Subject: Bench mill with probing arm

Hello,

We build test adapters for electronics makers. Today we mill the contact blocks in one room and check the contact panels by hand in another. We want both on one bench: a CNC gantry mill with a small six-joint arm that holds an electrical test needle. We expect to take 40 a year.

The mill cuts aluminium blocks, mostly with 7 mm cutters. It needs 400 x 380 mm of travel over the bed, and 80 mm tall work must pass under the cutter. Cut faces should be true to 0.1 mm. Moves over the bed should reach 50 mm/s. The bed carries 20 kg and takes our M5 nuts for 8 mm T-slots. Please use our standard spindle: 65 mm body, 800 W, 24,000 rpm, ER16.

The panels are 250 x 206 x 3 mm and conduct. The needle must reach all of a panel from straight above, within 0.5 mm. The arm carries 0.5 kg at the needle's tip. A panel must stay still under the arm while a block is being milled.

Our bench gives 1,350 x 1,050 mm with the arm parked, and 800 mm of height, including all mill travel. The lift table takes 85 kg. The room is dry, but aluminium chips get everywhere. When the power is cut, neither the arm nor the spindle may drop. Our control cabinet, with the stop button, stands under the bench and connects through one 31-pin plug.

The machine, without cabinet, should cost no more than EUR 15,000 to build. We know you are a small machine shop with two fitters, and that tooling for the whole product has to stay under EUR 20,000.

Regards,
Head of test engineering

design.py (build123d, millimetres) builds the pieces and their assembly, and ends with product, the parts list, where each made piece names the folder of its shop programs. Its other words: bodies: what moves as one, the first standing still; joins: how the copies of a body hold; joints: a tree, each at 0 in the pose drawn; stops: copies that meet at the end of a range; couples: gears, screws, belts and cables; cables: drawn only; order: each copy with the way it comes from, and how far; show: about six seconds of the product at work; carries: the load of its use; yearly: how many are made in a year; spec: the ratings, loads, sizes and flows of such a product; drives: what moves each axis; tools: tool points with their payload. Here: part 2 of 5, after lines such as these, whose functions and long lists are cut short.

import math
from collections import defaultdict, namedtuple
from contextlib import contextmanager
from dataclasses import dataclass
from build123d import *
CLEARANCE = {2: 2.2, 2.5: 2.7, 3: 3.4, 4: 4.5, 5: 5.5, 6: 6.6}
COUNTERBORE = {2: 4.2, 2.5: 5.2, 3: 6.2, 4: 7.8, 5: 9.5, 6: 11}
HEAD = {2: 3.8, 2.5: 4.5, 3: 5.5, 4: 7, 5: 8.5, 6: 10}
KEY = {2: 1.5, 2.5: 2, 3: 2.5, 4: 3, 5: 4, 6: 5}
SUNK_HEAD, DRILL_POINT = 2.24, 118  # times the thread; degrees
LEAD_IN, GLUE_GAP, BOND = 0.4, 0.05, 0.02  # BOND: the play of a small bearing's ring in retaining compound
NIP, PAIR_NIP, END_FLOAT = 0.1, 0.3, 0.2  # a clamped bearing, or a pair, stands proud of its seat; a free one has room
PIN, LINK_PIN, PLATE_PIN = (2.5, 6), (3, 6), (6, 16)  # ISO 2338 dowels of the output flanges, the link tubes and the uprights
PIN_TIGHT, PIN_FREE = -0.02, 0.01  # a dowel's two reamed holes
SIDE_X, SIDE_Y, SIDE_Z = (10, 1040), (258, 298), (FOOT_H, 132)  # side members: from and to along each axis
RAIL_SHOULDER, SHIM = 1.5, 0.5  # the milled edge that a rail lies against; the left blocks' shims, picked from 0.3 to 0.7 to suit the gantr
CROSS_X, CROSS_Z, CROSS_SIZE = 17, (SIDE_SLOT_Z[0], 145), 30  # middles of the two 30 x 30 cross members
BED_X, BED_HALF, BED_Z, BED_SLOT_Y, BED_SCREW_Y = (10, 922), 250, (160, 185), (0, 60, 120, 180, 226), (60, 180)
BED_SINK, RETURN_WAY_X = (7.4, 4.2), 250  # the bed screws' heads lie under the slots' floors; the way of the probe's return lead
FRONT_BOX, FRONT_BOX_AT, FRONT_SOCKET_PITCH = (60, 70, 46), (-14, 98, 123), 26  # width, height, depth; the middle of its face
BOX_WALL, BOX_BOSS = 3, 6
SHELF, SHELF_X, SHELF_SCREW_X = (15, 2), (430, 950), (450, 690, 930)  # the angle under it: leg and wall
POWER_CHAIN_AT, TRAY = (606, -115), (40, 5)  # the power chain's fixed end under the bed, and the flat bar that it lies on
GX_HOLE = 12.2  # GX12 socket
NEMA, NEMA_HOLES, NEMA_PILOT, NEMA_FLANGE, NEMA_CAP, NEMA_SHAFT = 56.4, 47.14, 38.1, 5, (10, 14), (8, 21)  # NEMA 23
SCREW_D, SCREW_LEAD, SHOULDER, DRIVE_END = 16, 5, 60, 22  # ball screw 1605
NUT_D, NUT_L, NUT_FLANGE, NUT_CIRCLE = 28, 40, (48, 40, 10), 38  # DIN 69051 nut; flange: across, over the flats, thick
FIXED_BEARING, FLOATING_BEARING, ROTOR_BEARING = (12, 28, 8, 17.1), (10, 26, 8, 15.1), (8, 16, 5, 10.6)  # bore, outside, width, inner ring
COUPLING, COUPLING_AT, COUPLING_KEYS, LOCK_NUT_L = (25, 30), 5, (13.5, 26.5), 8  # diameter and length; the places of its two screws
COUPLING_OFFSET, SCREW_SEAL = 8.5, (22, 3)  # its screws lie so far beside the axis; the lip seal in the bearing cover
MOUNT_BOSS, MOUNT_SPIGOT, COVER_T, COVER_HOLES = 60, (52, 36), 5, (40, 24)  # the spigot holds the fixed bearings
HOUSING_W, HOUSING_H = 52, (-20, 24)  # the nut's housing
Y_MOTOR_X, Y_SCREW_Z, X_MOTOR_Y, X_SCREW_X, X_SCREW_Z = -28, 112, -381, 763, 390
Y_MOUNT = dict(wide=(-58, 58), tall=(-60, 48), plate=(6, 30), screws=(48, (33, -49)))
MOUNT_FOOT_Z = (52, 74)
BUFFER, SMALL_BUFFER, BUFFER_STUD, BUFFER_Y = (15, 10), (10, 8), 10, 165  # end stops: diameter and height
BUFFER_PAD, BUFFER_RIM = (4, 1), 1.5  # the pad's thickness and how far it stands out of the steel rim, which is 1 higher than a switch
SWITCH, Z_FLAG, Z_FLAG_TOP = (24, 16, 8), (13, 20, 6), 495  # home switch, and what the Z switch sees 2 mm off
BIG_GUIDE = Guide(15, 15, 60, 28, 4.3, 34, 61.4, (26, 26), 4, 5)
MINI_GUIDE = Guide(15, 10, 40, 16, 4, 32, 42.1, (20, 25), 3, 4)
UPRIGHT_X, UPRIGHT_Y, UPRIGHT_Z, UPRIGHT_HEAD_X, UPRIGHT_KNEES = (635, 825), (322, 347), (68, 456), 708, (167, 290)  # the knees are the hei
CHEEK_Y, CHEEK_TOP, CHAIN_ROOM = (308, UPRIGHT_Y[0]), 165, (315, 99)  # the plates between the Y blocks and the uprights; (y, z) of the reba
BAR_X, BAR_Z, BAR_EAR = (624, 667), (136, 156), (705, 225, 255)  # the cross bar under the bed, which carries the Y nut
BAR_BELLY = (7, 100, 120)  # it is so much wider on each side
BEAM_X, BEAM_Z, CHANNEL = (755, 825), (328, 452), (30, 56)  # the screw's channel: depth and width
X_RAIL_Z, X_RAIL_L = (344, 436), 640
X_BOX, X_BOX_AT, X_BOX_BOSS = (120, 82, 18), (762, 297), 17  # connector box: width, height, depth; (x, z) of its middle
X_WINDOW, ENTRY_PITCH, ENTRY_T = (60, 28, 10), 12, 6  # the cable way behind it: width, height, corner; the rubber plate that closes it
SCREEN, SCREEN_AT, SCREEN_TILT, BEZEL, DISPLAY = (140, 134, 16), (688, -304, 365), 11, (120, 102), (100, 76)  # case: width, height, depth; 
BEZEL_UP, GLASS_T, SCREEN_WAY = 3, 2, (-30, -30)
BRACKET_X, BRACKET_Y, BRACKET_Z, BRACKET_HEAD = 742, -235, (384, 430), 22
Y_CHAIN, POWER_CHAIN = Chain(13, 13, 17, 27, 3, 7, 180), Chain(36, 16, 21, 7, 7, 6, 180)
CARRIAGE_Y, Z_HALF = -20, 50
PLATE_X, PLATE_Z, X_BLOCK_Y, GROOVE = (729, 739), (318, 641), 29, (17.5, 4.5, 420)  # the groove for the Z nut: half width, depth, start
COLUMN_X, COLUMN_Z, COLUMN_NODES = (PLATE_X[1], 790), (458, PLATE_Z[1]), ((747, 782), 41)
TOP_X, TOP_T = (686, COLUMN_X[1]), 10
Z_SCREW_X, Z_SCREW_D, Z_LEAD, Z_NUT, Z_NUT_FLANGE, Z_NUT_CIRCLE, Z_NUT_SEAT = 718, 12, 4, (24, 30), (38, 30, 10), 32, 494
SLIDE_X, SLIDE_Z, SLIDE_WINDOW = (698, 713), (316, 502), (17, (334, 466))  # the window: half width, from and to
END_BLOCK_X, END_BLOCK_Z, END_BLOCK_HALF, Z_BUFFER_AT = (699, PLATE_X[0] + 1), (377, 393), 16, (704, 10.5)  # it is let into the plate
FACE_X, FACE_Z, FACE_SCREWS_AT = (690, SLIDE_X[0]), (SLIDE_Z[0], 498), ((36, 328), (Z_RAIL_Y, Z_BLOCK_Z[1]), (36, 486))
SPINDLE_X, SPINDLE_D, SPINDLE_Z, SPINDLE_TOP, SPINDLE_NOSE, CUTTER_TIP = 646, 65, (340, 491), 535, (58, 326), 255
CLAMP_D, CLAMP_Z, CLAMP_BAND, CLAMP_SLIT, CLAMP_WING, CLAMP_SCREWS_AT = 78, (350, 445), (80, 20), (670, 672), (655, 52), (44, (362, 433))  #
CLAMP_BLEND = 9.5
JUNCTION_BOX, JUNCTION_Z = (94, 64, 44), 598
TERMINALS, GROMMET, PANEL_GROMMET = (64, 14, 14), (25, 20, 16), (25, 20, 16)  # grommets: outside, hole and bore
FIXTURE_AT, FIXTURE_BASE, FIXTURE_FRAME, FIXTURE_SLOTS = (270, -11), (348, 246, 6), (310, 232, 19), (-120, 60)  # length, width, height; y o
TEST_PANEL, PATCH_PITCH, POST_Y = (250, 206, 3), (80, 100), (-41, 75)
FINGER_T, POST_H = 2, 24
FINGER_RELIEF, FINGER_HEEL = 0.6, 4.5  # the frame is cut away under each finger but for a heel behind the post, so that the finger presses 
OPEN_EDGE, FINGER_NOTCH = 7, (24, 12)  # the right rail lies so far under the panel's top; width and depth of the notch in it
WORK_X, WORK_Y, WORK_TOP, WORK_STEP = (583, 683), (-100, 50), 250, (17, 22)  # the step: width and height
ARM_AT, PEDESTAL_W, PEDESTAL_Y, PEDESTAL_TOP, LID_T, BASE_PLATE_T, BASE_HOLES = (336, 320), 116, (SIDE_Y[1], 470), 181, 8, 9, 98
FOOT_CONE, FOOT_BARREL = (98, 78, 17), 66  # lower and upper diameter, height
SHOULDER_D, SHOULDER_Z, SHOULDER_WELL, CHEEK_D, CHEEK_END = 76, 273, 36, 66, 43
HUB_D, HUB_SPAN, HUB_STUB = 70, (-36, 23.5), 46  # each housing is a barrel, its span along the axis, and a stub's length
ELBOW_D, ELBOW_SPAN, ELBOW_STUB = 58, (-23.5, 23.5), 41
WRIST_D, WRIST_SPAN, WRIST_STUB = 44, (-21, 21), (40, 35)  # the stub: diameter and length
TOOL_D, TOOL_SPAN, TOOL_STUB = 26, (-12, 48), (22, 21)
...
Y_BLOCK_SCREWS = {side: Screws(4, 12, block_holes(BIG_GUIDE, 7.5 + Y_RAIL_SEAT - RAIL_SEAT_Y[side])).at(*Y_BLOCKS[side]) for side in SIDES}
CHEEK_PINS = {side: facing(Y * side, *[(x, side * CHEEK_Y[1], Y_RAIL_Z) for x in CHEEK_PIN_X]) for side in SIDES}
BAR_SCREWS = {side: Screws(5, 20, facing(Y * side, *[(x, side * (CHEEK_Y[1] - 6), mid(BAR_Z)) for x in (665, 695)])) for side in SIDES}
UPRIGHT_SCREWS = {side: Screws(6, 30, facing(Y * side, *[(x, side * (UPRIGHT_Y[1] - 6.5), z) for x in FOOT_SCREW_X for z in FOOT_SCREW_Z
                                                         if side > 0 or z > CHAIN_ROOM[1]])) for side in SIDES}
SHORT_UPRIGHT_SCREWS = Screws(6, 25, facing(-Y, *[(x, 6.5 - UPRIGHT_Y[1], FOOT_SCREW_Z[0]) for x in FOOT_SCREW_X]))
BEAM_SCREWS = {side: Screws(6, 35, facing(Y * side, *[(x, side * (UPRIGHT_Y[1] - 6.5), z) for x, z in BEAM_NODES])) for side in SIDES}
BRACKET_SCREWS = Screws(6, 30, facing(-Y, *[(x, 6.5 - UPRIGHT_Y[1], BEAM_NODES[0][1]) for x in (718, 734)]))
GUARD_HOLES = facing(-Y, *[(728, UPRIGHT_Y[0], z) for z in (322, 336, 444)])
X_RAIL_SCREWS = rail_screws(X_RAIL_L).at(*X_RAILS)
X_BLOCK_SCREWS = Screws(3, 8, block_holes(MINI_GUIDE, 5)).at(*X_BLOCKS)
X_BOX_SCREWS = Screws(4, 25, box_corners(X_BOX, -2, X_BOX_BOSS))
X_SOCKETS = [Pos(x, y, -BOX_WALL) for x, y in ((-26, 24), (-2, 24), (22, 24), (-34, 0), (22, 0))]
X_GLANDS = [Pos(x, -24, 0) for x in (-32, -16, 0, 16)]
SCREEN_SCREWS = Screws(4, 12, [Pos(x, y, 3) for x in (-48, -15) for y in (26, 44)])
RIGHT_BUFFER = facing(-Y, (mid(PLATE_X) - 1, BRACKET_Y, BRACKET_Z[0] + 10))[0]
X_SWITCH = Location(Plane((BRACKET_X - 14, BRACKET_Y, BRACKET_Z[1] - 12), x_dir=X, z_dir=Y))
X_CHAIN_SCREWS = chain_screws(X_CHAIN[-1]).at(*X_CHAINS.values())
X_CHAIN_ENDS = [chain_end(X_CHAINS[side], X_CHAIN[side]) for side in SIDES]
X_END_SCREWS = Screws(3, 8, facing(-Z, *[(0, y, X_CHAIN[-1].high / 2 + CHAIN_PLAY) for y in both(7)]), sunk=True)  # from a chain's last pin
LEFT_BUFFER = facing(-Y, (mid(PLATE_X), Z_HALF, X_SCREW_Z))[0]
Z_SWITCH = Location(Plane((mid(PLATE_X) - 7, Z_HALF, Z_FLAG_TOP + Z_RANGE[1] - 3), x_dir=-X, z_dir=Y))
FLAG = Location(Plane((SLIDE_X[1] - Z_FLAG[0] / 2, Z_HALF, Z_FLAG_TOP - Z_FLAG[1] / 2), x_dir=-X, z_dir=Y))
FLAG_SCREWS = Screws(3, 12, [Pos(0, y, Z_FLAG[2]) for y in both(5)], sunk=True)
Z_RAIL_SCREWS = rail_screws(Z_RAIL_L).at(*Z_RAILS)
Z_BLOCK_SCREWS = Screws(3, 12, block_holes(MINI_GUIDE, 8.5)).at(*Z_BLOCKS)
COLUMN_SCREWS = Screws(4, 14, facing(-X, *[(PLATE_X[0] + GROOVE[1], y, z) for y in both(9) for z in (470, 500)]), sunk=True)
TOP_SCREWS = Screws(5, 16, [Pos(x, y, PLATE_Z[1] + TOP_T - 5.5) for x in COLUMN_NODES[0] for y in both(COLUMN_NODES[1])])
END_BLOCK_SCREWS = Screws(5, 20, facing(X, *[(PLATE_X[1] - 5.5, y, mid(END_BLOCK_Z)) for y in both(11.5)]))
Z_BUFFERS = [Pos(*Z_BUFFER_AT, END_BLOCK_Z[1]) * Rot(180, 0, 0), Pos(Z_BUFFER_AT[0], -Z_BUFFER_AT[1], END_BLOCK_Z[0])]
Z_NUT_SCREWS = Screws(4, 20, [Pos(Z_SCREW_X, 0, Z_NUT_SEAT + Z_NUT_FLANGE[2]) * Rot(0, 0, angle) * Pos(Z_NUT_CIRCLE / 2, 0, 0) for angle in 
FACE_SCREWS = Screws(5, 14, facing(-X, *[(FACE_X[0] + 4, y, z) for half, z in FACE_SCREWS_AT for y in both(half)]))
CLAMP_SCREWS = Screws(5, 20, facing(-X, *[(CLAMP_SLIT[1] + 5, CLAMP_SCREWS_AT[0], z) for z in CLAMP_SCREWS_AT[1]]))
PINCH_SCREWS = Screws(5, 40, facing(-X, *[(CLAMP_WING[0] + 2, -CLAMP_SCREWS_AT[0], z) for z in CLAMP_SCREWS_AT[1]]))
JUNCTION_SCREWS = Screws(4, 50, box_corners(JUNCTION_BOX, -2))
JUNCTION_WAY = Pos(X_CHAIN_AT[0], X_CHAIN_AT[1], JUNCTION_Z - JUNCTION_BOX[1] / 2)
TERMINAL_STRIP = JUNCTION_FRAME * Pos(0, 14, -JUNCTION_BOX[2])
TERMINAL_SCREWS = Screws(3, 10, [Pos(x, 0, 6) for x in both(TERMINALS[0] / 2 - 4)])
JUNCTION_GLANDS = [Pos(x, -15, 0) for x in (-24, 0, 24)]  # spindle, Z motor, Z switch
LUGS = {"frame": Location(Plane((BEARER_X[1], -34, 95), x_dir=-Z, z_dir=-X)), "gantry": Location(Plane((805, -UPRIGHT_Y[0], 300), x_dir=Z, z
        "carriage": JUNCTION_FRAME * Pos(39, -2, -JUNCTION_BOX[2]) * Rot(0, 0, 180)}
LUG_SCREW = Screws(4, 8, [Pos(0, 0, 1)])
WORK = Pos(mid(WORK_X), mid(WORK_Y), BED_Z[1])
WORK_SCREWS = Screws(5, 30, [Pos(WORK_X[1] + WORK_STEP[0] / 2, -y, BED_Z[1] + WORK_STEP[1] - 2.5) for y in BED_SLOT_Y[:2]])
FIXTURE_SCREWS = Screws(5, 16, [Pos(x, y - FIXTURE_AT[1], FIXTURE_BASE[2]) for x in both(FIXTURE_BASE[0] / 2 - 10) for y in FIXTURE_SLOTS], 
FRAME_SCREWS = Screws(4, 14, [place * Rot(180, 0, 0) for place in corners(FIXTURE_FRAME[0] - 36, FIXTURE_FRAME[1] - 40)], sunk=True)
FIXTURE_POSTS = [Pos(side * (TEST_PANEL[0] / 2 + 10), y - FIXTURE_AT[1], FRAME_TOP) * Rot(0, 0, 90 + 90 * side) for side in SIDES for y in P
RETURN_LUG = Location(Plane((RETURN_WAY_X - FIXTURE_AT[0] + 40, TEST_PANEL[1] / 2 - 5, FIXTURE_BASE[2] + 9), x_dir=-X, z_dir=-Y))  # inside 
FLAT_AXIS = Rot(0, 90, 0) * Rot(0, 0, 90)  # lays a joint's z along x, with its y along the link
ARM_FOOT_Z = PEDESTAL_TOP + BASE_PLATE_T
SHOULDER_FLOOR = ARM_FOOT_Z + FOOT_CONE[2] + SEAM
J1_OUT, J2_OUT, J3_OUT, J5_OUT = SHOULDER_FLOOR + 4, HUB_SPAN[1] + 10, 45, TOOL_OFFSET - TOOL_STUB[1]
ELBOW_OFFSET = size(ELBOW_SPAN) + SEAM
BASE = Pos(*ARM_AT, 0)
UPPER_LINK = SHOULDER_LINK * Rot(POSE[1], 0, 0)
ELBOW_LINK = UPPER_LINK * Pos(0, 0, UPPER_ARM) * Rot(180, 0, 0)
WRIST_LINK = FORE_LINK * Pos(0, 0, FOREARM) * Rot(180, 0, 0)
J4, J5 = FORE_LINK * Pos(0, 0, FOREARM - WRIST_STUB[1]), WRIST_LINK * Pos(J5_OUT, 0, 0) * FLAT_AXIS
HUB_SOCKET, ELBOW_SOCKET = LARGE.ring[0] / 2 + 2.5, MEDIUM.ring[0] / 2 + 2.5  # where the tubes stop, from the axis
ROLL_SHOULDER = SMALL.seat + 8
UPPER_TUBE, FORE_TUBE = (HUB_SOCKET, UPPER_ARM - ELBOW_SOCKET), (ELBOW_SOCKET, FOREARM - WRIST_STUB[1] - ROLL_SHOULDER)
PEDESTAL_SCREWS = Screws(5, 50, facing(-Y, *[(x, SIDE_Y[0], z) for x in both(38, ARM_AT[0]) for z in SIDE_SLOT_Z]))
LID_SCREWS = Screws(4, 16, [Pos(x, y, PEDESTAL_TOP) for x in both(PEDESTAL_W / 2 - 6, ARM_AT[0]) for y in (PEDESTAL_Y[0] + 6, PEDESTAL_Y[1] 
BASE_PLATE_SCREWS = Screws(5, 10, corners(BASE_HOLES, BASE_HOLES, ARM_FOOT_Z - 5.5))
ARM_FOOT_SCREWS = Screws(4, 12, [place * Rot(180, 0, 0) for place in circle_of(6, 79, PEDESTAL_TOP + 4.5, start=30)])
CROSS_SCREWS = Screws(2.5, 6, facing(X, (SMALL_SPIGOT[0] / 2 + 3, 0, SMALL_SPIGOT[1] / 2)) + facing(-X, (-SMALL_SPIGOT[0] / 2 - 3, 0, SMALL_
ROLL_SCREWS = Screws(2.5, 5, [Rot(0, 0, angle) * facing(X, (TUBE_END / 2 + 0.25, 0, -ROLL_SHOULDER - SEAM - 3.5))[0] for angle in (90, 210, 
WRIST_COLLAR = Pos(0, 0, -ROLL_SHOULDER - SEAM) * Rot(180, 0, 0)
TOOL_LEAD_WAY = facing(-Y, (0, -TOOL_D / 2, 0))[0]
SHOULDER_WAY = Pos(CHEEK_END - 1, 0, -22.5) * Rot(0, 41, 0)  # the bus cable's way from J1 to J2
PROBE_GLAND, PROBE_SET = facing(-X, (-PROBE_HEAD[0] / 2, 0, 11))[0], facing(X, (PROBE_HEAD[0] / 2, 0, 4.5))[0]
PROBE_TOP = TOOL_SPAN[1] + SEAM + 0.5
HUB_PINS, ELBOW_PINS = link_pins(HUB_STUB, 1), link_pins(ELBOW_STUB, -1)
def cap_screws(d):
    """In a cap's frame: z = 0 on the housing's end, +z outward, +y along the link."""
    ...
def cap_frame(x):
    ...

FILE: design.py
def make_bed_plank(span):
    """The edges of two neighbours form a slot."""
    side, (near, far), (low, high) = math.copysign(1, mid(span)), sorted(map(abs, span)), (BED_Z[0] + 2, BED_Z[1] - 2.5)
    slot_y = [y for y in BED_SLOT_Y if near <= y <= far]
    slots = [t_slot(y, BED_Z[1], 90) for y in slot_y] + [t_slot(BED_HALF, mid(BED_Z), 0, 6, 2, 11, 7)] * (far == BED_HALF)
    chambers = [rectangle(walls, (low, high)) for a, b in zip(slot_y, slot_y[1:])
                for walls in ([(a + 9.5, a + 16.5), (a + 18.5, b - 18.5), (b - 16.5, b - 9.5)] if b - a > 50 else [(a + 9.5, b - 9.5)])]
    ports = [(y + dy, BED_Z[0] + z, 3.4) for y in slot_y for dy in both(6) for z in (3.7, 9.1)] + [(BED_HALF - 12, BED_Z[0] + z, 5) for z in (5, 12.5, 20)]
    with BuildPart() as plank, about(plank_origin(span)):
        slab(outline(rectangle(span, BED_Z), [[(side * y, z) for y, z, *_ in hollow] for hollow in slots + chambers], [(side * y, z, d) for y, z, d in ports if near < y < far]), "x", BED_X)
        for screws in (BED_FRONT_SCREWS, BED_SCREWS):
            screws.clear()
            drill([place * Pos(0, 0, BED_SINK[1]) for place in screws.places], *BED_SINK)
        drill([Pos(RETURN_WAY_X, y, SLOT_FLOOR_Z) for y in both(BED_SLOT_Y[1])], CLEARANCE[4], size(BED_Z))
    return plank.part


def make_chain_shelf():
    """Carries the signal chain's lower run."""
    leg, wall = SHELF
    with BuildPart() as shelf:
        slab(outline([(0, 0), (leg, 0), (leg, wall), (wall, wall), (wall, leg), (0, leg)]), "x", both(size(SHELF_X) / 2))
        SHELF_SCREWS.at(SHELF_FRAME.inverse()).clear()
    return shelf.part


def make_chain_tray():
    """Hangs under the bearers and carries the power chain."""
    with BuildPart() as tray:
        block(both(size(TRAY_X) / 2), both(TRAY[0] / 2), both(TRAY[1] / 2))
        with about(TRAY_FRAME):
            TRAY_SCREWS.clear()
            chain_screws(POWER_CHAIN).at(POWER_FRAME).tap(through=1)
    return tray.part


def box_shell(box, inset=BOX_BOSS):
    """A box milled from the back, with a boss in each corner; its face is z = 0."""
    w, h, deep = box
    block(both(w / 2), both(h / 2), (-deep, 0), radius=3)
    for dw, dh in ((BOX_WALL, 2 * BOX_BOSS - 1), (inset + BOX_BOSS - 1, BOX_WALL)):
        block(both(w / 2 - dw), both(h / 2 - dh), (-deep, -BOX_WALL), CUT, 5.5)


def make_front_box():
    with BuildPart() as box:
        box_shell(FRONT_BOX)
        block(both(FAR), (CROSS_Z[1] - CROSS_SIZE / 2 - FRONT_BOX_AT[2] - 0.5, FAR), (-FAR, FRONT_BOX_AT[0] - CROSS_X + CROSS_SIZE / 2 + 0.5), CUT)
        drill([place * Pos(0, 0, BOX_WALL) for place in FRONT_SOCKETS], GX_HOLE, BOX_WALL)
        FRONT_BOX_SCREWS.tap()
    return box.part


def make_mount_foot():
    with BuildPart() as foot, about(ORIGIN["mount foot"]):
        block(both(CROSS_SIZE / 2, CROSS_X), Y_MOUNT["wide"], MOUNT_FOOT_Z)
        MOUNT_FOOT_SCREWS.clear(counterbore=6)
        Y_MOUNT_SCREWS.at(Y_DRIVE).tap()
    return foot.part


# ======== Screw drives

def make_motor_mount(mount, screws):
    seat_depth = 2 * FIXED_BEARING[2]
    with BuildPart() as body:
        block(mount["wide"], mount["tall"], mount["plate"], radius=3)
        block(both(MOUNT_BOSS / 2), both(MOUNT_BOSS / 2), (0, mount["plate"][0]), radius=5)
        block(both(MOUNT_SPIGOT[0] / 2), both(MOUNT_SPIGOT[1] / 2), (mount["plate"][1], SHOULDER - PAIR_NIP), radius=7)
        seat(Rot(180, 0, 0), NEMA_PILOT + 0.1, 2.5)
        disc(COUPLING[0] + 4, (0, SHOULDER - seat_depth - 4), CUT)
        disc(FIXED_BEARING[1] - 4, (0, SHOULDER), CUT)
        seat(Pos(0, 0, SHOULDER - PAIR_NIP), FIXED_BEARING[1], seat_depth - PAIR_NIP)
        MOTOR_SCREWS.tap()
        COVER_SCREWS.tap()
        screws.clear(counterbore=6)
        drill(facing(Y, *[(COUPLING_OFFSET, mount["tall"][1], z) for z in COUPLING_KEYS]), 4.5, mount["tall"][1])  # in line with the coupling's clamp screws
    return body.part


def make_bearing_cover():
    with BuildPart() as cover, about(Pos(0, 0, SHOULDER)):
        block(both(MOUNT_SPIGOT[0] / 2), both(MOUNT_SPIGOT[1] / 2), (SHOULDER, SHOULDER + COVER_T), radius=7)
        seat(Pos(0, 0, SHOULDER + COVER_T), SCREW_SEAL[0], COVER_T)
        COVER_SCREWS.clear()
    return cover.part


def make_nut_housing():
    with BuildPart() as housing:
        block(both(HOUSING_W / 2), HOUSING_H, (0, NUT_L), radius=3)
        seat(Rot(180, 0, 0), NUT_D, NUT_L)
        NUT_SCREWS.tap()
        thread(HOUSING_HOLES, 5, 12)
    return housing.part


# ======== Gantry

def make_carriage_cheek(side):
    with BuildPart() as cheek, about(ORIGIN["cheek"][side]):
        block(UPRIGHT_X, on(side, CHEEK_Y), (UPRIGHT_Z[0], CHEEK_TOP), radius=4, axis="y")
        if side < 0:  # room for the signal chain
            block(UPRIGHT_X, on(side, (CHEEK_Y[0], CHAIN_ROOM[0])), (0, CHAIN_ROOM[1]), CUT)
            Y_END_SCREWS.at(Y_CHAIN_END).clear(counterbore=4)
            SHORT_UPRIGHT_SCREWS.tap(through=5)
        Y_BLOCK_SCREWS[side].clear(counterbore=7)
        BAR_SCREWS[side].clear(counterbore=7)
        UPRIGHT_SCREWS[side].tap(through=5)
        pin_holes(CHEEK_PINS[side], PLATE_PIN, PIN_TIGHT, -1)
    return cheek.part


def make_block_shim():
    with BuildPart() as shim:
        block(both(0.32 * BIG_GUIDE.long), both(BIG_GUIDE.wide / 2), (0, SHIM), radius=2)
        drill(corners(*BIG_GUIDE.holes, SHIM), CLEARANCE[BIG_GUIDE.m], SHIM)
    return shim.part


def make_cross_bar():
    (front, rear), (ear_x, ear_from, ear_to), (belly, belly_to, run_out) = BAR_X, BAR_EAR, BAR_BELLY
    half = [(front - belly, belly_to), (front, run_out, 15), (front, CHEEK_Y[0]), (ear_x, CHEEK_Y[0]), (ear_x, ear_to, 10), (rear, ear_from, 15), (rear, run_out, 15), (rear + belly, belly_to)]
    with BuildPart() as bar, about(ORIGIN["bar"]):
        slab(outline(half + [(x, -y, *rest) for x, y, *rest in reversed(half)]), "z", BAR_Z)
        for side in SIDES:
            BAR_SCREWS[side].tap()
        Y_HOUSING_SCREWS.clear(counterbore=6)
        POWER_END_SCREWS.clear(counterbore=4)
    return bar.part


def make_upright(side):
    (front, rear), (low, high) = UPRIGHT_X, UPRIGHT_Z
    shape = [(front, low, 2), (rear, low, 2), (rear, high, 2), (UPRIGHT_HEAD_X, high, 2), (UPRIGHT_HEAD_X, UPRIGHT_KNEES[1], 15), (front, UPRIGHT_KNEES[0], 5)]
    with BuildPart() as upright, about(ORIGIN["upright"][side]):
        slab(outline(shape), "y", on(side, UPRIGHT_Y))
        UPRIGHT_SCREWS[side].clear(counterbore=7)
        BEAM_SCREWS[side].clear(counterbore=7)
        pin_holes(CHEEK_PINS[side], PLATE_PIN, PIN_FREE, 1)
        if side < 0:
            SHORT_UPRIGHT_SCREWS.clear(counterbore=7)
            BRACKET_SCREWS.clear(counterbore=7)
            block(both(MOUNT_SPIGOT[1] / 2 + 0.1, X_SCREW_X), on(side, UPRIGHT_Y), both(MOUNT_SPIGOT[0] / 2 + 0.1, X_SCREW_Z), CUT, 7.1, "y")
            block(both(X_WINDOW[0] / 2, X_BOX_AT[0]), on(side, UPRIGHT_Y), both(X_WINDOW[1] / 2, X_BOX_AT[1]), CUT, X_WINDOW[2], "y")  # cable way
            X_MOUNT_SCREWS.at(X_DRIVE).tap()
            X_BOX_SCREWS.at(X_BOX_FRAME).tap()
            LUG_SCREW.at(LUGS["gantry"]).tap()
        else:
            seat(facing(-Y, (X_SCREW_X, UPRIGHT_Y[0], X_SCREW_Z))[0], FLOATING_BEARING[1], size(UPRIGHT_Y))
            thread(GUARD_HOLES, 6, 10)
    return upright.part


def make_beam():
    (front, rear), (low, high), (deep, wide) = BEAM_X, BEAM_Z, CHANNEL
    floor, (under, over) = front + deep, both(wide / 2, X_SCREW_Z)
    channel = rectangle((front - 1, floor), (under, over))
    grooves = [rectangle((x, x + 6), both(1.5, z)) for x in (front + 8, front + 26) for z in BEAM_Z] + [rectangle(both(1.5, rear), both(3, z)) for z in (under, over)]
    chamber = [(floor + 2.5, under - 2.5), (front + 8, under - 2.5), (front + 8, low + 13), (front + 21, low + 13), (front + 21, low + 4), (rear - 15, low + 4), (rear - 15, low + 13),
               (rear - 4, low + 13), (rear - 4, high - 14), (rear - 31, high - 14), (rear - 31, high - 4), (front + 8, high - 4), (front + 8, over + 2.5), (floor + 2.5, over + 2.5)]
    (lower, upper), shoulder = [z - MINI_GUIDE.w / 2 for z in X_RAIL_Z], front - RAIL_SHOULDER  # each rail lies on a milled shoulder
    shape = [(shoulder, low), (rear, low), (rear, high), (front, high), (front, upper), (shoulder, upper), (shoulder, over), (front, over), (front, lower), (shoulder, lower)]
    with BuildPart() as beam, about(ORIGIN["beam"]):
        slab(outline(shape, [channel, chamber, *grooves]), "y", both(UPRIGHT_Y[0]))
        for side in SIDES:
            BEAM_SCREWS[side].tap()
        X_RAIL_SCREWS.tap(through=2)
        X_CHAIN_SCREWS.tap()
    return beam.part


def make_connector_box():
    with BuildPart() as box:
        box_shell(X_BOX, X_BOX_BOSS)
        X_BOX_SCREWS.clear(counterbore=2)
        drill([place * Pos(0, 0, BOX_WALL) for place in X_SOCKETS], GX_HOLE, BOX_WALL)
        thread(X_GLANDS, 8, BOX_WALL, through=True)
    return box.part


def make_screen_case():
    w, h, deep = SCREEN
    with BuildPart() as case:
        block(both(w / 2), both(h / 2), (0, deep), radius=5)
        block(both(BEZEL[0] / 2 + 0.2), both(BEZEL[1] / 2 + 0.2, BEZEL_UP), (deep - GLASS_T, deep), CUT, 3.2)
        block(both(BEZEL[0] / 2 - 3), both(BEZEL[1] / 2 - 3, BEZEL_UP), (3, deep), CUT, 5.5)
        SCREEN_SCREWS.clear()
        drill([Pos(*SCREEN_WAY, 3)], 8.5, 3)
    return case.part


def make_screen_bracket():
    """Carries the screen, and at its end the carriage's right buffer and home switch."""
    def screen_x(z):
        return SCREEN_AT[0] + (z - SCREEN_AT[2]) * math.tan(math.radians(SCREEN_TILT))

    low, high = BRACKET_Z
    with BuildPart() as bracket, about(ORIGIN["bracket"]):
        slab(outline([(screen_x(low), low), (BRACKET_X, low), (BRACKET_X, high), (screen_x(high), high)]), "y", (-UPRIGHT_Y[0], BRACKET_Y))
        slab(outline([(screen_x(high), high), (BRACKET_X, high), (BRACKET_X, UPRIGHT_Z[1]), (UPRIGHT_HEAD_X, UPRIGHT_Z[1])]), "y", (-UPRIGHT_Y[0], BRACKET_HEAD - UPRIGHT_Y[0]))
        for screws in (BRACKET_SCREWS, SCREEN_SCREWS.at(SCREEN_FRAME), SWITCH_SCREWS.at(X_SWITCH)):
            screws.tap()
        thread([RIGHT_BUFFER * Rot(180, 0, 0)], 4, BUFFER_STUD + 2)
    return bracket.part

# ======== Carriage and Z unit

def make_carriage_plate():
    half, deep, start = GROOVE
    with BuildPart() as plate, about(ORIGIN["plate"]):
        block(PLATE_X, both(Z_HALF), PLATE_Z)
        block((PLATE_X[0], PLATE_X[0] + deep), both(half), (start, PLATE_Z[1] + FAR), CUT, 7.5, "x")  # for the Z nut
        block((PLATE_X[0], PLATE_X[0] + 2), both(6.5), (END_BLOCK_Z[1] + 1, start + 10), CUT, 3.5, "x")
        X_BLOCK_SCREWS.at(CARRIAGE.inverse()).clear(counterbore=5)
        X_HOUSING_SCREWS.at(CARRIAGE.inverse()).clear(counterbore=6)
        block((PLATE_X[0], END_BLOCK_X[1]), both(END_BLOCK_HALF + 5), both(size(END_BLOCK_Z) / 2 + 0.02, mid(END_BLOCK_Z)), CUT, 3.5, "x")  # takes the end stops' thrust
        END_BLOCK_SCREWS.clear(counterbore=6)
        COLUMN_SCREWS.clear()
        Z_RAIL_SCREWS.tap(through=5)
        SWITCH_SCREWS.at(Z_SWITCH).tap()
        thread([LEFT_BUFFER * Rot(180, 0, 0)], 4, BUFFER_STUD + 2)
    return plate.part


def make_column():
    (front, rear), node = COLUMN_X, COLUMN_NODES[1] - 6
    grooves = [rectangle((x, x + 5), both(2, y)) for x in (front + 13, rear - 18) for y in both(Z_HALF)]
    half = [(front + 3, 16), (front + 3, node), (front + 14, node), (front + 14, Z_HALF - 4.5), (rear - 14, Z_HALF - 4.5), (rear - 14, node), (rear - 3, node)]
    chamber = [(front + 9, 16)] + half + [(x, -y) for x, y in reversed(half)] + [(front + 9, -16)]
    with BuildPart() as column, about(ORIGIN["column"]):
        slab(outline(rectangle(COLUMN_X, both(Z_HALF)), [chamber, *grooves]), "z", COLUMN_Z)
        COLUMN_SCREWS.tap(through=2)
        TOP_SCREWS.tap()
        JUNCTION_SCREWS.at(CARRIAGE.inverse() * JUNCTION_FRAME).tap()
        TERMINAL_SCREWS.at(CARRIAGE.inverse() * TERMINAL_STRIP).tap(through=1)
        LUG_SCREW.at(CARRIAGE.inverse() * LUGS["carriage"]).tap()
    return column.part


def make_top_plate():
    with BuildPart() as plate, about(ORIGIN["top"]):
        block(TOP_X, both(Z_HALF), (PLATE_Z[1], PLATE_Z[1] + TOP_T), radius=3)
        seat(Pos(Z_SCREW_X, 0, PLATE_Z[1] + TOP_T), NEMA_PILOT + 0.1, TOP_T)
        MOTOR_SCREWS.at(CARRIAGE.inverse() * Z_DRIVE).tap(through=3)
        TOP_SCREWS.clear(counterbore=6)
    return plate.part


def make_end_block():
    """Holds the Z screw's lower bearing and both buffers of the slide."""
    with BuildPart() as body, about(ORIGIN["end block"]):
        block(END_BLOCK_X, both(END_BLOCK_HALF), END_BLOCK_Z, radius=2)
        top = Pos(Z_SCREW_X, 0, END_BLOCK_Z[1])
        seat(top, ROTOR_BEARING[1] + BOND, ROTOR_BEARING[2])
        drill([top], ROTOR_BEARING[1] - 3, size(END_BLOCK_Z))
        thread([place * Rot(180, 0, 0) for place in Z_BUFFERS], 4, size(END_BLOCK_Z), through=True)
        END_BLOCK_SCREWS.tap()
    return body.part


def make_slide():
    half, window = SLIDE_WINDOW
    back = SLIDE_X[1]
    with BuildPart() as slide, about(ORIGIN["slide"]):
        block(SLIDE_X, both(Z_HALF), SLIDE_Z)
        block((back, PLATE_X[0] - 2), both(23), (Z_NUT_SEAT - 12, Z_NUT_SEAT))  # the nut's seat
        block((back, back + 4), both(half - 2), (SLIDE_Z[0], window[0]))
        block((SLIDE_X[0], back), both(half), window, CUT, 3.5, "x")
        block((SLIDE_X[0] + 4, FAR + back), both(23), (Z_NUT_SEAT, SLIDE_Z[1]), CUT, 5.5)
        drill([Pos(Z_SCREW_X, 0, Z_NUT_SEAT)], Z_NUT[0] + 0.2, Z_NUT_SEAT - window[1] + 2)
        Z_BLOCK_SCREWS.clear(counterbore=7)
        FACE_SCREWS.tap(through=6)
        Z_NUT_SCREWS.tap()
        FLAG_SCREWS.at(FLAG).tap()
    return slide.part


def make_z_flag():
    with BuildPart() as flag:
        block(both(Z_FLAG[0] / 2), both(Z_FLAG[1] / 2), (0, Z_FLAG[2]), radius=1)
        FLAG_SCREWS.clear()
    return flag.part


def make_spindle_plate():
    with BuildPart() as plate, about(ORIGIN["face"]):
        block(FACE_X, both(Z_HALF), FACE_Z, radius=9, axis="x")
        FACE_SCREWS.clear(counterbore=4)
        CLAMP_SCREWS.tap(through=3)
        PINCH_SCREWS.tap(through=3)
    return plate.part


def make_spindle_clamp():
    (wing_x, wing_y), (band_d, band_h), high = CLAMP_WING, CLAMP_BAND, size(CLAMP_Z)
    back = [(wing_x, 0), (wing_x, -wing_y, 2), (FACE_X[0], -wing_y), (FACE_X[0], Z_HALF), (CLAMP_SLIT[1], Z_HALF), (CLAMP_SLIT[1], 0)]
    foot = outline([(x - SPINDLE_X, *rest) for x, *rest in back])
    with BuildPart() as clamp:
        for d, span in ((band_d, (0, band_h)), (CLAMP_D, (band_h, high))):
            with BuildSketch(Plane.XY.offset(span[0])) as section:
                add(foot)
                Circle(d / 2)
                fillet([v for v in section.vertices() if abs(math.hypot(v.X, v.Y) - d / 2) < 0.01], CLAMP_BLEND)
            extrude(amount=size(span))
        seat(Pos(0, 0, high), SPINDLE_D, high)
        with about(ORIGIN["clamp"]):
            block(CLAMP_SLIT, (-wing_y, 0), CLAMP_Z, CUT)
            CLAMP_SCREWS.clear(counterbore=SPINDLE_D * 0.6)
            PINCH_SCREWS.clear(counterbore=SPINDLE_D * 0.6)
    return clamp.part


def make_junction_box():
    with BuildPart() as box:
        box_shell(JUNCTION_BOX)
        JUNCTION_SCREWS.clear(counterbore=2)
        drill([JUNCTION_FRAME.inverse() * JUNCTION_WAY * Rot(180, 0, 0)], GROMMET[1], BOX_WALL)  # from the chains
        drill(JUNCTION_GLANDS[:1], 16.5, BOX_WALL)  # cable gland M16
        thread(JUNCTION_GLANDS[1:], 8, BOX_WALL, through=True)
        X_END_SCREWS.at(*[JUNCTION_FRAME.inverse() * end for end in X_CHAIN_ENDS]).tap(through=1)  # for the chains' moving ends
    return box.part


# ======== Fixture and work

def make_fixture_base():
    w, h, t = FIXTURE_BASE
    with BuildPart() as base:
        slab(outline(rectangle(both(w / 2), both(h / 2), 2), [rectangle(both(w / 2 - 60), both(h / 2 - 40), 10)]), "z", (0, t))
        FIXTURE_SCREWS.clear()
        drill(corners(w - 20, h - 60, t)[1::2] + [Pos(x, -h / 4, t) for x in both(w / 2 - 10)], CLEARANCE[5], t)  # spare holes for other slots
        FRAME_SCREWS.clear()
    return base.part


def make_fixture_frame():
    (w, h, t), low = FIXTURE_FRAME, FIXTURE_BASE[2]
    with BuildPart() as frame, about(Pos(0, 0, low)):
        block(both(w / 2), both(h / 2), (low, FRAME_TOP), radius=2)
        block(both(TEST_PANEL[0] / 2 + 0.2), both(TEST_PANEL[1] / 2 + 0.2), (FRAME_TOP - TEST_PANEL[2], FRAME_TOP), CUT, 7.2)
        block(both(TEST_PANEL[0] / 2 - 5), both(TEST_PANEL[1] / 2 - 5), (low, FRAME_TOP), CUT, 10)
        block((-w, 10 - w / 2), (-h, h / 2 - 10), (low, FRAME_TOP - 6), CUT, 7.5)  # grip under the front rim
        rail = (-h, 10 - TEST_PANEL[1] / 2)
        block(both(TEST_PANEL[0] / 2 - 15), rail, (FRAME_TOP - OPEN_EDGE, FRAME_TOP), CUT)  # the panel's right edge lies open
        block(both(FINGER_NOTCH[0] / 2), rail, (FRAME_TOP - FINGER_NOTCH[1], FRAME_TOP), CUT)
        with Locations(*FIXTURE_POSTS):
            block((-FINGER_HEEL, 18), both(14), (-FINGER_RELIEF, 0), CUT, 3.5)
        drill([Pos(TEST_PANEL[0] / 2 + 18, 0, FRAME_TOP)], 6.8, 8)
        LUG_SCREW.at(RETURN_LUG).tap(through=12)
        FRAME_SCREWS.tap()
        thread(FIXTURE_POSTS, 6, 12)
    return frame.part


def make_clamp_finger():
    with BuildPart() as finger:
        with BuildSketch():
            Circle(8)
            with Locations((8, 0)):
                SlotOverall(24, 8)
            Circle(CLEARANCE[6] / 2, mode=CUT)
        extrude(amount=FINGER_T)
    return finger.part


def make_test_panel():
    w, h, t = TEST_PANEL
    with BuildPart() as panel:
        with BuildSketch():
            RectangleRounded(w, h, 7)
            with GridLocations(*PATCH_PITCH, 3, 2):
                with GridLocations(11, 24, 5, 3):
                    SlotOverall(12, 4, rotation=90, mode=CUT)
                with GridLocations(11, 24, 6, 2):
                    Circle(2.5, mode=CUT)
        extrude(amount=t)
    return panel.part


def make_workpiece():
    step, high = WORK_STEP
    with BuildPart() as work, about(WORK):
        block(WORK_X, (WORK_Y[0] + 5, WORK_Y[1]), (BED_Z[1], WORK_TOP))
        block((WORK_X[0], WORK_X[1] + step), WORK_Y, (BED_Z[1], BED_Z[1] + high))
        WORK_SCREWS.clear(counterbore=3)
    return work.part


# ======== Arm: pedestal and links

def make_pedestal():
    """An upright channel, open toward the machine."""
    half, (near, far), wall, node = PEDESTAL_W / 2, PEDESTAL_Y, 2.5, 12
    side = [(half - 25, near), (half, near), (half, far)]
    inside = [(half - node, far - wall), (half - node, far - node), (half - wall, far - node), (half - wall, near + node), (half - 25, near + node)]
    shape = side + [(-x, y) for x, y in reversed(side)] + [(-x, y) for x, y in reversed(inside)] + inside
    with BuildPart() as pedestal, about(ORIGIN["pedestal"]):
        slab(outline([(ARM_AT[0] + x, y) for x, y in shape]), "z", (SIDE_Z[0], PEDESTAL_TOP - LID_T))
        PEDESTAL_SCREWS.tap(through=4)
        LID_SCREWS.tap()
    return pedestal.part


def make_pedestal_lid():
    x, y = ARM_AT
    with BuildPart() as lid, about(ORIGIN["lid"]):
        ways = [rectangle(both(PEDESTAL_W / 2 - 14, x), LID_WAY, 10)]
        slab(outline(rectangle(both(PEDESTAL_W / 2, x), (y - PEDESTAL_W / 2, PEDESTAL_Y[1]), 1), ways, [(x, y, FOOT_BARREL + 4)]), "z", (PEDESTAL_TOP - LID_T, PEDESTAL_TOP))
        LID_SCREWS.clear()
        BASE_PLATE_SCREWS.at(BASE).tap(through=3)
    return lid.part


def make_base_plate():
    with BuildPart() as plate, about(Pos(0, 0, PEDESTAL_TOP)):
        block(both(PEDESTAL_W / 2), both(PEDESTAL_W / 2), (PEDESTAL_TOP, ARM_FOOT_Z), radius=3)
        seat(Pos(0, 0, ARM_FOOT_Z), FOOT_BARREL, BASE_PLATE_T)
        BASE_PLATE_SCREWS.clear(counterbore=6)
        ARM_FOOT_SCREWS.clear(counterbore=5)
    return plate.part


def joint_bores(joint, mouth, end):
    """The seats of gear, bearing, stator and rear plate, between the depths at which a housing starts and ends."""
    ring, stator, bearing = joint.ring[0], joint.motor[0] + GLUE_GAP, ROTOR_BEARING[1] + BOND
    rear = [(joint.rear_bore, -joint.plate_seat), (joint.rear_bore, LEAD_IN - end), (joint.rear_bore + 2 * LEAD_IN, -end)] if end > joint.plate_seat else []
    recess, under = BEARING_FLANGE[0] + 0.4, -joint.seat - BEARING_FLANGE[1]  # the bearing's seat opens toward the gear, and is bored with the gear's
    turned((0, -mouth), (ring + 2 * LEAD_IN, -mouth), (ring, -mouth - LEAD_IN), (ring, -joint.seat), (recess, -joint.seat), (recess, under),
           (bearing + 2 * LEAD_IN, under), (bearing, under - LEAD_IN), (bearing, -joint.floor), (joint.motor[0] - 2, -joint.floor), (joint.motor[0] - 2, -joint.stack_at),
           (stator, -joint.stack_at), (stator, LEAD_IN - joint.plate_seat), (stator + 2 * LEAD_IN, -joint.plate_seat), *rear, (0, -end), mode=CUT)
    joint.case_screws.tap()
    (joint.plate_screws or joint.board_screws).tap()


def tee(d, span, stub_d, stub_length):
    """A barrel along x with a stub along z, blended into it."""
    with BuildPart() as body:
        Cylinder(d / 2, FAR, rotation=(0, 90, 0))
        Cylinder(stub_d / 2, stub_length, align=UP, rotation=(0, 0, 45))
        fillet(body.edges(Select.NEW), BLEND)
        block(span, both(FAR), both(FAR), Mode.INTERSECT)
    return body.part


def bus_radius(joint):
    """Where the bus cable runs past the stator, from the joint's axis."""
    return joint.rear_bore / 2 + 1


def motor_tee(joint, d, span, output, stub_d, stub_length, socket_d, socket_floor, well_x):
    with BuildPart() as housing:
        add(tee(d, span, stub_d, stub_length))
        with Locations(Pos(output, 0, 0) * FLAT_AXIS):
            joint_bores(joint, output - span[1], output - span[0])
        seat(Pos(0, 0, stub_length), socket_d, stub_length - socket_floor)
        drill([Pos(well_x, 0, socket_floor)], 7.5, socket_floor - joint.motor[0] / 2 - 2.5)
        drill(facing(-X, (span[0], 0, bus_radius(joint))), BUS_WAY, well_x - span[0])
        cap_screws(d).at(cap_frame(span[0])).tap()
    return housing.part


def make_arm_foot():
    wide, narrow, high = FOOT_CONE
    under, end = J1_OUT - ARM_FOOT_Z, LARGE.plate_seat
    with BuildPart() as foot:
        turned((0, high - under), (narrow, high - under), (wide, 2 - under), (wide, -under), (FOOT_BARREL - 0.06, -under), (FOOT_BARREL - 0.06, 1 - end), (FOOT_BARREL - 2.06, -end), (0, -end))
        joint_bores(LARGE, under - high, end)
        ARM_FOOT_SCREWS.at(Pos(0, 0, -J1_OUT)).tap()
    return foot.part


def output_seat(joint, mouth):
    """In a joint's frame: the recess, pilot and screw holes with which the next link sits on the flange."""
    disc(joint.ring[0] + 2, (-mouth, 0), CUT)
    seat(Rot(180, 0, 0), PILOT[0], 4)
    joint.output_screws.clear()
    pin_holes(joint.pins, PIN, PIN_FREE, 1)


def make_shoulder():
    floor, inner, slope = SHOULDER_FLOOR - SHOULDER_Z, HUB_SPAN[1] + SEAM, math.radians(ARM_RANGES["J2"][1] - 90)
    ridge = -(STUB_D / 2 + 1) / math.cos(slope)  # the saddle falls away under the upper arm's swing
    eaves = ridge - SHOULDER_D * math.tan(slope)
    with BuildPart() as shoulder:
        disc(SHOULDER_D, (floor, FAR / 2))
        Cylinder(CHEEK_D / 2, FAR / 2, rotation=(0, 90, 0), align=UP)
        fillet(shoulder.edges(Select.NEW), BLEND)
        with BuildPart(mode=Mode.INTERSECT):
            block((-FAR, CHEEK_END), both(FAR), (floor, 0))
            Cylinder(CHEEK_D / 2, CHEEK_END, rotation=(0, 90, 0), align=UP)
        slab(outline([(-SHOULDER_D, eaves), (0, ridge), (SHOULDER_D, eaves), (SHOULDER_D, FAR), (-SHOULDER_D, FAR)]), "x", (-FAR, inner), CUT)
        drill(facing(X, (inner, 0, 0)), HUB_D + 1.2, FAR)
        with Locations((0, 0, J1_OUT - SHOULDER_Z)):
            output_seat(LARGE, J1_OUT - SHOULDER_FLOOR)
            disc(SHOULDER_WELL, (4, SHOULDER_Z - J1_OUT), CUT)
        with Locations(Pos(J2_OUT, 0, 0) * FLAT_AXIS):
            output_seat(LARGE, J2_OUT - inner)
            disc(CHEEK_D - 10, (4, FAR), CUT)
        drill([SHOULDER_WAY], BUS_WAY + 1, 40)
        cap_screws(CHEEK_D).at(cap_frame(CHEEK_END)).tap()
    return shoulder.part


def stub_pin_holes(places, fit):
    drill([place * Pos(0, 0, 1) for place in places], LINK_PIN[0] + fit, LINK_PIN[1] + 2)


def make_hub():
    with BuildPart() as hub:
        add(motor_tee(LARGE, HUB_D, HUB_SPAN, J2_OUT, STUB_D, HUB_STUB, TUBE_SEAT, HUB_SOCKET, -10))
        stub_pin_holes(HUB_PINS, PIN_TIGHT)
    return hub.part


def make_elbow():
    with BuildPart() as elbow:
        add(motor_tee(MEDIUM, ELBOW_D, ELBOW_SPAN, J3_OUT, STUB_D, ELBOW_STUB, TUBE_SEAT, ELBOW_SOCKET, 0))
        stub_pin_holes(ELBOW_PINS, PIN_TIGHT)
    return elbow.part


def make_forearm_root():
    output = J3_OUT - ELBOW_OFFSET
    with BuildPart() as root:
        add(tee(ELBOW_D, ELBOW_SPAN, STUB_D, ELBOW_STUB))
        with Locations(Pos(output, 0, 0) * FLAT_AXIS):
            output_seat(MEDIUM, output - ELBOW_SPAN[0])
            disc(ELBOW_D - 10, (4, FAR), CUT)
        seat(Pos(0, 0, ELBOW_STUB), TUBE_SEAT, ELBOW_STUB - ELBOW_SOCKET)
        stub_pin_holes(ELBOW_PINS, PIN_TIGHT)
        drill([Pos(9, 0, ELBOW_SOCKET)], 12.5, ELBOW_SOCKET)
        cap_screws(ELBOW_D).at(cap_frame(ELBOW_SPAN[1])).tap()
    return root.part


def make_roll_housing():
    """Closes the forearm's tube and holds J4; three screws free it, with its board."""
    spigot, end = TUBE_BORE - TUBE_PLAY, SMALL.plate_seat
    with BuildPart() as housing:
        turned((0, -0.5), (WRIST_D - 1.5, -0.5), (STUB_D, -ROLL_SHOULDER + 8), (STUB_D, -ROLL_SHOULDER), (spigot, -ROLL_SHOULDER), (spigot, LEAD_IN - end), (spigot - 2 * LEAD_IN, -end), (0, -end))
        joint_bores(SMALL, 0.5, end)
        ROLL_SCREWS.tap(through=2)
    return housing.part


def wrist_seat(flange, stub_d):
    """Two dowels carry a small flange's torque; two screws keep the link on its spigot."""
    with Locations(flange):
        CROSS_SCREWS.clear(counterbore=stub_d / 2)
        pin_holes(SMALL.pins, PIN, PIN_FREE, 1)


def make_wrist():
    stub_d, stub_length = WRIST_STUB
    with BuildPart() as wrist:
        add(motor_tee(SMALL, WRIST_D, WRIST_SPAN, J5_OUT, stub_d, stub_length, SMALL_SPIGOT[0], stub_length - SMALL_SPIGOT[1], 0.5))
        wrist_seat(WRIST_LINK.inverse() * J4 * Rot(0, 0, 90), stub_d)
    return wrist.part


def make_tool_housing():
    """In its own frame the barrel lies along x, toward the needle, and the stub along z."""
    stub_d, stub_length = TOOL_STUB
    with BuildPart() as housing:
        add(tee(TOOL_D, TOOL_SPAN, stub_d, stub_length))
        seat(facing(X, (TOOL_SPAN[1], 0, 0))[0], ACTUATOR[0] + GLUE_GAP, ACTUATOR[1])
        seat(facing(-X, (TOOL_SPAN[0], 0, 0))[0], ACTUATOR[0] - 3, size(TOOL_SPAN))
        seat(Pos(0, 0, stub_length), SMALL_SPIGOT[0], SMALL_SPIGOT[1])
        drill([Pos(0, 0, stub_length)], 7.5, stub_length)
        drill([TOOL_LEAD_WAY], LEAD_BUSH[0], TOOL_D / 2)  # for the probe's lead
        wrist_seat(Pos(0, 0, stub_length) * Rot(180, 0, 90), stub_d)
    return housing.part


def tube_ends(span, stub, far_end):
    """The turned lengths of a link's tube: each takes its socket, seam ring and collar."""
    return stub - span[0] + SEAM + COLLAR_L, span[1] - far_end + SEAM + COLLAR_L


UPPER_ENDS, FORE_ENDS = tube_ends(UPPER_TUBE, HUB_STUB, UPPER_ARM - ELBOW_STUB), tube_ends(FORE_TUBE, ELBOW_STUB, FORE_TUBE[1])


def make_link_tube(span, ends, pins, screwed=False):
    length, tip = size(span), TUBE_END - 2 * LEAD_IN
    with BuildPart() as tube:
        turned((TUBE_BORE, 0), (tip, 0), (TUBE_END, LEAD_IN), (TUBE_END, ends[0]), (TUBE_D, ends[0]), (TUBE_D, length - ends[1]), (TUBE_END, length - ends[1]),
               (TUBE_END, length - LEAD_IN), (tip, length), (TUBE_BORE, length))
        stub_pin_holes([Pos(0, 0, -span[0]) * place for place in pins], PIN_FREE)
        if screwed:
            ROLL_SCREWS.at(Pos(0, 0, length + ROLL_SHOULDER)).clear()
    return tube.part


def make_upper_arm_tube():
    return make_link_tube(UPPER_TUBE, UPPER_ENDS, HUB_PINS + [UPPER_LINK.inverse() * ELBOW_LINK * place for place in ELBOW_PINS])


def make_forearm_tube():
    return make_link_tube(FORE_TUBE, FORE_ENDS, ELBOW_PINS, screwed=True)


def make_tube_collar(screwed=False):
    bore = TUBE_SEAT
    with BuildPart() as collar:
        turned((bore + 2 * LEAD_IN, 0), (STUB_D, 0), (STUB_D, 3), (TUBE_D + 3.5, 6.5), (TUBE_D + 1.5, COLLAR_L), (bore, COLLAR_L), (bore, LEAD_IN))
        if screwed:
            drill([WRIST_COLLAR.inverse() * place * Pos(0, 0, 6) for place in ROLL_SCREWS.places], 5.8, 8)
    return collar.part


def make_seam_ring(outside, bore, thick=SEAM):
    with BuildPart() as ring:
        disc(outside, (0, thick))
        disc(bore, (0, thick), CUT)
    return ring.part


def make_cap(d, high=CAP_H):
    room, rim = max(d - 13, BOARD_D + 1), d - CAP_SEAM
    with BuildPart() as cap:
        turned((0, 0), (rim, 0), (rim, CAP_SEAM), (d, CAP_SEAM), (d, high - 4.5, 2), (d - 7, high, 3), (0, high))
        turned((0, 0), (room, 0), (room, high - 4), (room - 4, high - 2), (0, high - 2), mode=CUT)
        turned((d / 2, high), (d / 2, high - 0.4), (d / 2 + 2, high - 0.4), (d / 2 + 2, high), mode=CUT)
        block(both(2.5), (0, d / 2 - 2), (0, high - 6), CUT)  # for the bus cable
        cap_screws(d).clear(counterbore=high)
        with Locations(*cap_screws(d).places):
            block((0, 5), both(COUNTERBORE[2] / 2), (0, high), CUT)
    return cap.part


def make_tool_cap():
    spigot = ACTUATOR[0] - 3 - GLUE_GAP
    with BuildPart() as cap:
        turned((0, -4), (spigot - 1, -4), (spigot, -3.5), (spigot, 0), (TOOL_D - 2 * CAP_SEAM, 0), (TOOL_D, CAP_SEAM), (TOOL_D, TOOL_CAP_H - 2.5), (TOOL_D - 5, TOOL_CAP_H), (0, TOOL_CAP_H))
        thread([Pos(0, 0, TOOL_CAP_H)], 6, 6)
        disc(core(6), (-4, TOOL_CAP_H), CUT)
    return cap.part


def make_probe_head():
    """z = 0 is its top face; the needle is toward +z."""
    (d, high), length = PROBE_HEAD, NOZZLE_END - PROBE_TOP
    with BuildPart() as head:
        turned((0, 0), (d - 2, 0), (d, 1), (d, high - 1), (d - 2, high), (18, high), (18, high + 9), (15, high + 12), (9, high + 12), (5.5, length - 1), (3.5, length), (0, length))
        drill([Pos(0, 0, length)], RECEPTACLE[0] + GLUE_GAP, RECEPTACLE[1])
        for bore, depth in ((ACTUATOR_SHAFT[0] + GLUE_GAP, high - 3), (SIGNAL_WAY, length - RECEPTACLE[1])):  # the second takes the wire to the needle
            turned((0, 0), (bore, 0), (bore, depth), (0, depth + bore / 2 / math.tan(math.radians(DRILL_POINT / 2))), mode=CUT)
        thread([PROBE_GLAND], 6, 6)
        drill([PROBE_GLAND], core(6), d / 2)
        thread([PROBE_SET], 3, d / 2, through=True)
    return head.part


def make_cable_clip(tube_d, reach, eye):
    """Sticks on a tube about z; its eye stands `reach` from the axis."""
    with BuildPart() as clip:
        with BuildSketch():
            with Locations((reach, 0)):
                SlotOverall(eye[0] + 4.1, eye[1] + 4)
            with Locations((reach / 2, 0)):
                Rectangle(reach, 8)
            with Locations((reach, 0)):
                SlotOverall(eye[0] + 0.1, eye[1], mode=CUT)
            Circle(tube_d / 2 + GLUE_GAP, mode=CUT)
        extrude(amount=CLIP_W / 2, both=True)
    return clip.part


# ======== Arm: the made pieces of a joint, in the joint's frame

def make_output_flange(joint):
    d, hub, under, end = joint.flange[0], joint.bearing[0], -joint.bearing_at, NIP - joint.boss_at
    spigot, high = (PILOT if joint.flange[2] else SMALL_SPIGOT)
    spigot, groove, way, tube = spigot - 0.02, under + 0.7, CABLE_TUBE[1] + 0.2, CABLE_TUBE[0] + BOND
    pilot, tip, stop = joint.cup[3] - 0.01, -joint.boss_at - CUP_PILOT_L, cable_tube_span(joint)[1]  # the pilot centres the flexspline
    with BuildPart() as flange:
        turned((way, high - LEAD_IN), (way + 2 * LEAD_IN, high), (spigot - 2 * LEAD_IN, high), (spigot, high - LEAD_IN), (spigot, 0), (d, 0), (d, groove + 1.3), (d - 1.4, groove + 1.3), (d - 1.4, groove), (d, groove), (d, under + 0.2),
               (hub + 4, under + 0.2), (hub + 4, under), (hub, under), (hub, end + LEAD_IN), (hub - 2 * LEAD_IN, end), (pilot, end), (pilot, tip + LEAD_IN), (pilot - 2 * LEAD_IN, tip),
               (tube, tip), (tube, stop), (way, stop))
        joint.cup_screws.tap()
        pin_holes(joint.pins, PIN, PIN_TIGHT, -1)
        if joint.flange[2]:
            joint.output_screws.tap()
        else:
            CROSS_SCREWS.tap(through=2)
    return flange.part


def make_retainer(joint):
    d, bore, top = joint.ring[0] - 0.06, joint.flange[0] + 0.2, joint.retainer_t - joint.bearing_at
    with BuildPart() as retainer:
        turned((bore + 2 * LEAD_IN, top), (d - 2 * LEAD_IN, top), (d, top - LEAD_IN), (d, -joint.bearing_at), (bore, -joint.bearing_at), (bore, top - LEAD_IN))
        joint.case_screws.clear()
    return retainer.part


def make_gear_case(joint):
    d, outer, top, end = joint.ring[0] - 0.06, joint.bearing[1], -joint.bearing_at - NIP, -joint.ring_at
    cup = round(joint.ring[3] + 1.5)
    with BuildPart() as case:
        turned((outer + 2 * LEAD_IN, top), (d, top), (d, end + LEAD_IN), (d - 2 * LEAD_IN, end), (cup, end), (cup, -joint.boss_at - 1.2), (outer - 4, -joint.boss_at - 1.2),
               (outer - 4, -joint.boss_at), (outer, -joint.boss_at), (outer, top - LEAD_IN))
        joint.case_screws.clear()
    return case.part


def shaft_flats(joint):
    """Where the wave generator and the brake's disc sit."""
    return (-joint.ring_at, -joint.seat), (-joint.brake_at - 0.5, -joint.shaft_end)

def make_rotor_shaft(joint):
    journal, drum, bore = ROTOR_BEARING[0] - BOND, joint.motor[5] - GLUE_GAP, CABLE_TUBE[0] + 0.6
    top, end, front, rear = -joint.ring_at, -joint.shaft_end, -joint.floor, 1 - joint.plate_at
    rotor = ROTOR_OVERHANG - joint.stack_at
    with BuildPart() as shaft:
        turned((bore, top), (journal - 2 * LEAD_IN, top), (journal, top - LEAD_IN), (journal, front), (9.95, front), (9.95, front - 1.5), (drum + 2, front - 1.5), (drum + 2, rotor), (drum, rotor),
               (drum, rear + 0.5), (9.95, rear + 0.5), (9.95, rear), (journal, rear), (journal, end + LEAD_IN), (journal - 2 * LEAD_IN, end),
               (TUBE_BUSH[0], end), (TUBE_BUSH[0], end + TUBE_BUSH[1]), (bore, end + TUBE_BUSH[1]))
        for span in shaft_flats(joint):
            block((SHAFT_FLAT, journal), both(journal), span, CUT)
    return shaft.part


def make_rear_plate(joint):
    d, spigot, bearing, top = joint.rear_bore - 1, joint.motor[0], ROTOR_BEARING[1], -joint.plate_at
    with BuildPart() as plate:
        turned((bearing + 2 * LEAD_IN, top), (spigot - 2 * LEAD_IN, top), (spigot, top - LEAD_IN), (spigot, -joint.plate_seat), (d, -joint.plate_seat), (d, -joint.brake_at),
               (bearing - 2, -joint.brake_at), (bearing - 2, 1 - END_FLOAT - joint.brake_at), (bearing, 1 - END_FLOAT - joint.brake_at), (bearing, top - LEAD_IN))
        drill([joint.lead_at], LEAD_WAY, FAR)
        if joint.plate_screws:
            joint.plate_screws.clear()
            joint.board_screws.tap(through=3)
        else:
            joint.board_screws.clear()
    return plate.part


def cable_tube_span(joint):
    return 0.3 - joint.board_at, CABLE_TUBE_IN - joint.boss_at - CUP_PILOT_L


def make_cable_tube(joint):
    """Turns with the output, shields the bus from the rotor and carries the output's magnet."""
    with BuildPart() as tube:
        disc(CABLE_TUBE[0], cable_tube_span(joint))
        disc(CABLE_TUBE[1], cable_tube_span(joint), CUT)
    return tube.part


def make_driver_board():
    with BuildPart() as board:
        with BuildSketch():
            Circle(BOARD_D / 2)
            Circle(BOARD_WAY / 2, mode=CUT)
            add(outline(rectangle(both(BOARD_NOTCH[0] / 2), (-BOARD_D, -BOARD_NOTCH[1]), 1)), mode=CUT)
            with PolarLocations(BOARD_CIRCLE / 2, 3, start_angle=90):
                Circle(CLEARANCE[2] / 2, mode=CUT)
        extrude(amount=BOARD_T)
    return board.part


# ======== Bought pieces, drawn to their outer sizes

def hexagon(across_flats, span, mode=Mode.ADD):
    with BuildSketch(Plane.XY.offset(min(span))) as flats:
        RegularPolygon(across_flats / 2, 6, major_radius=False)
    add(extrude(flats.sketch, amount=size(span), mode=Mode.PRIVATE), mode=mode)


def make_ring(outside, bore, span):
    with BuildPart() as ring:
        disc(outside, span)
        disc(bore, span, CUT)
    return ring.part


def make_screw(m, length):
    with BuildPart() as screw:
        turned((0, -length), (0.8 * m, -length), (m, 0.1 * m - length), (m, 0), (HEAD[m], 0), (HEAD[m], 0.9 * m), (HEAD[m] - 0.2 * m, m), (0, m))
        hexagon(KEY[m], (0.45 * m, m), CUT)
    return screw.part


def make_sunk_screw(m, length):
    with BuildPart() as screw:
        turned((0, -length), (0.8 * m, -length), (m, 0.1 * m - length), (m, -(SUNK_HEAD - 1) * m / 2), (SUNK_HEAD * m, 0), (0, 0))
        hexagon(KEY[max(2, m - 1)], (-0.44 * m, 0), CUT)
    return screw.part


def make_stud(m, length, socket=0):
    with BuildPart() as stud:
        turned((0, -length), (0.8 * m, -length), (m, 0.1 * m - length), (m, 0), (0, 0))
        if socket:
            hexagon(socket, (-m / 2, 0), CUT)
    return stud.part


def make_nut(m, across_flats, high):
    with BuildPart() as nut:
        hexagon(across_flats, (0, high))
        disc(m, (0, high), CUT)
    return nut.part


def make_slot_nut():
    with BuildPart() as nut:
        slab(outline([(-3.9, 1.2), (-3.9, 0), (-6.75, 0), (-6.75, -4), (-4.35, -6.4), (4.35, -6.4), (6.75, -4), (6.75, 0), (3.9, 0), (3.9, 1.2)]), "x", (-8, 14))
        disc(5, (-6.4, 1.2), CUT)
    return nut.part


def make_buffer(d, high, m, stud, taper=0.84):
    with BuildPart() as buffer:
        turned((0, -high), (taper * d, -high, 0.08 * d), (d, 0), (m, 0), (m, stud), (0, stud))
    return buffer.part


def make_stop_bolt(d, high):
    rim, floor = BUFFER_PAD[1] - high, BUFFER_PAD[0] - high
    with BuildPart() as bolt:
        turned((0, floor), (d - 2 * BUFFER_RIM, floor), (d - 2 * BUFFER_RIM, rim), (d, rim), (d, 0), (4, 0), (4, BUFFER_STUD), (0, BUFFER_STUD))
    return bolt.part


def make_stop_pad(d, high):
    pad = d - 2 * BUFFER_RIM
    with BuildPart() as buffer:
        turned((0, -high), (pad - 2, -high), (pad, BUFFER_PAD[0] - high), (0, BUFFER_PAD[0] - high))
    return buffer.part


def rail_section(guide, play=0):
    w, waist, h = guide.w / 2 + play, guide.w / 2 - 1.2 + play, guide.h
    half = [(w, 0), (w, 0.45 * h), (waist, 0.58 * h), (waist, 0.68 * h), (w, 0.8 * h), (w, 0.95 * h + play), (w - 0.05 * h, h + play)]
    return outline(half + [(-y, z) for y, z in reversed(half)])
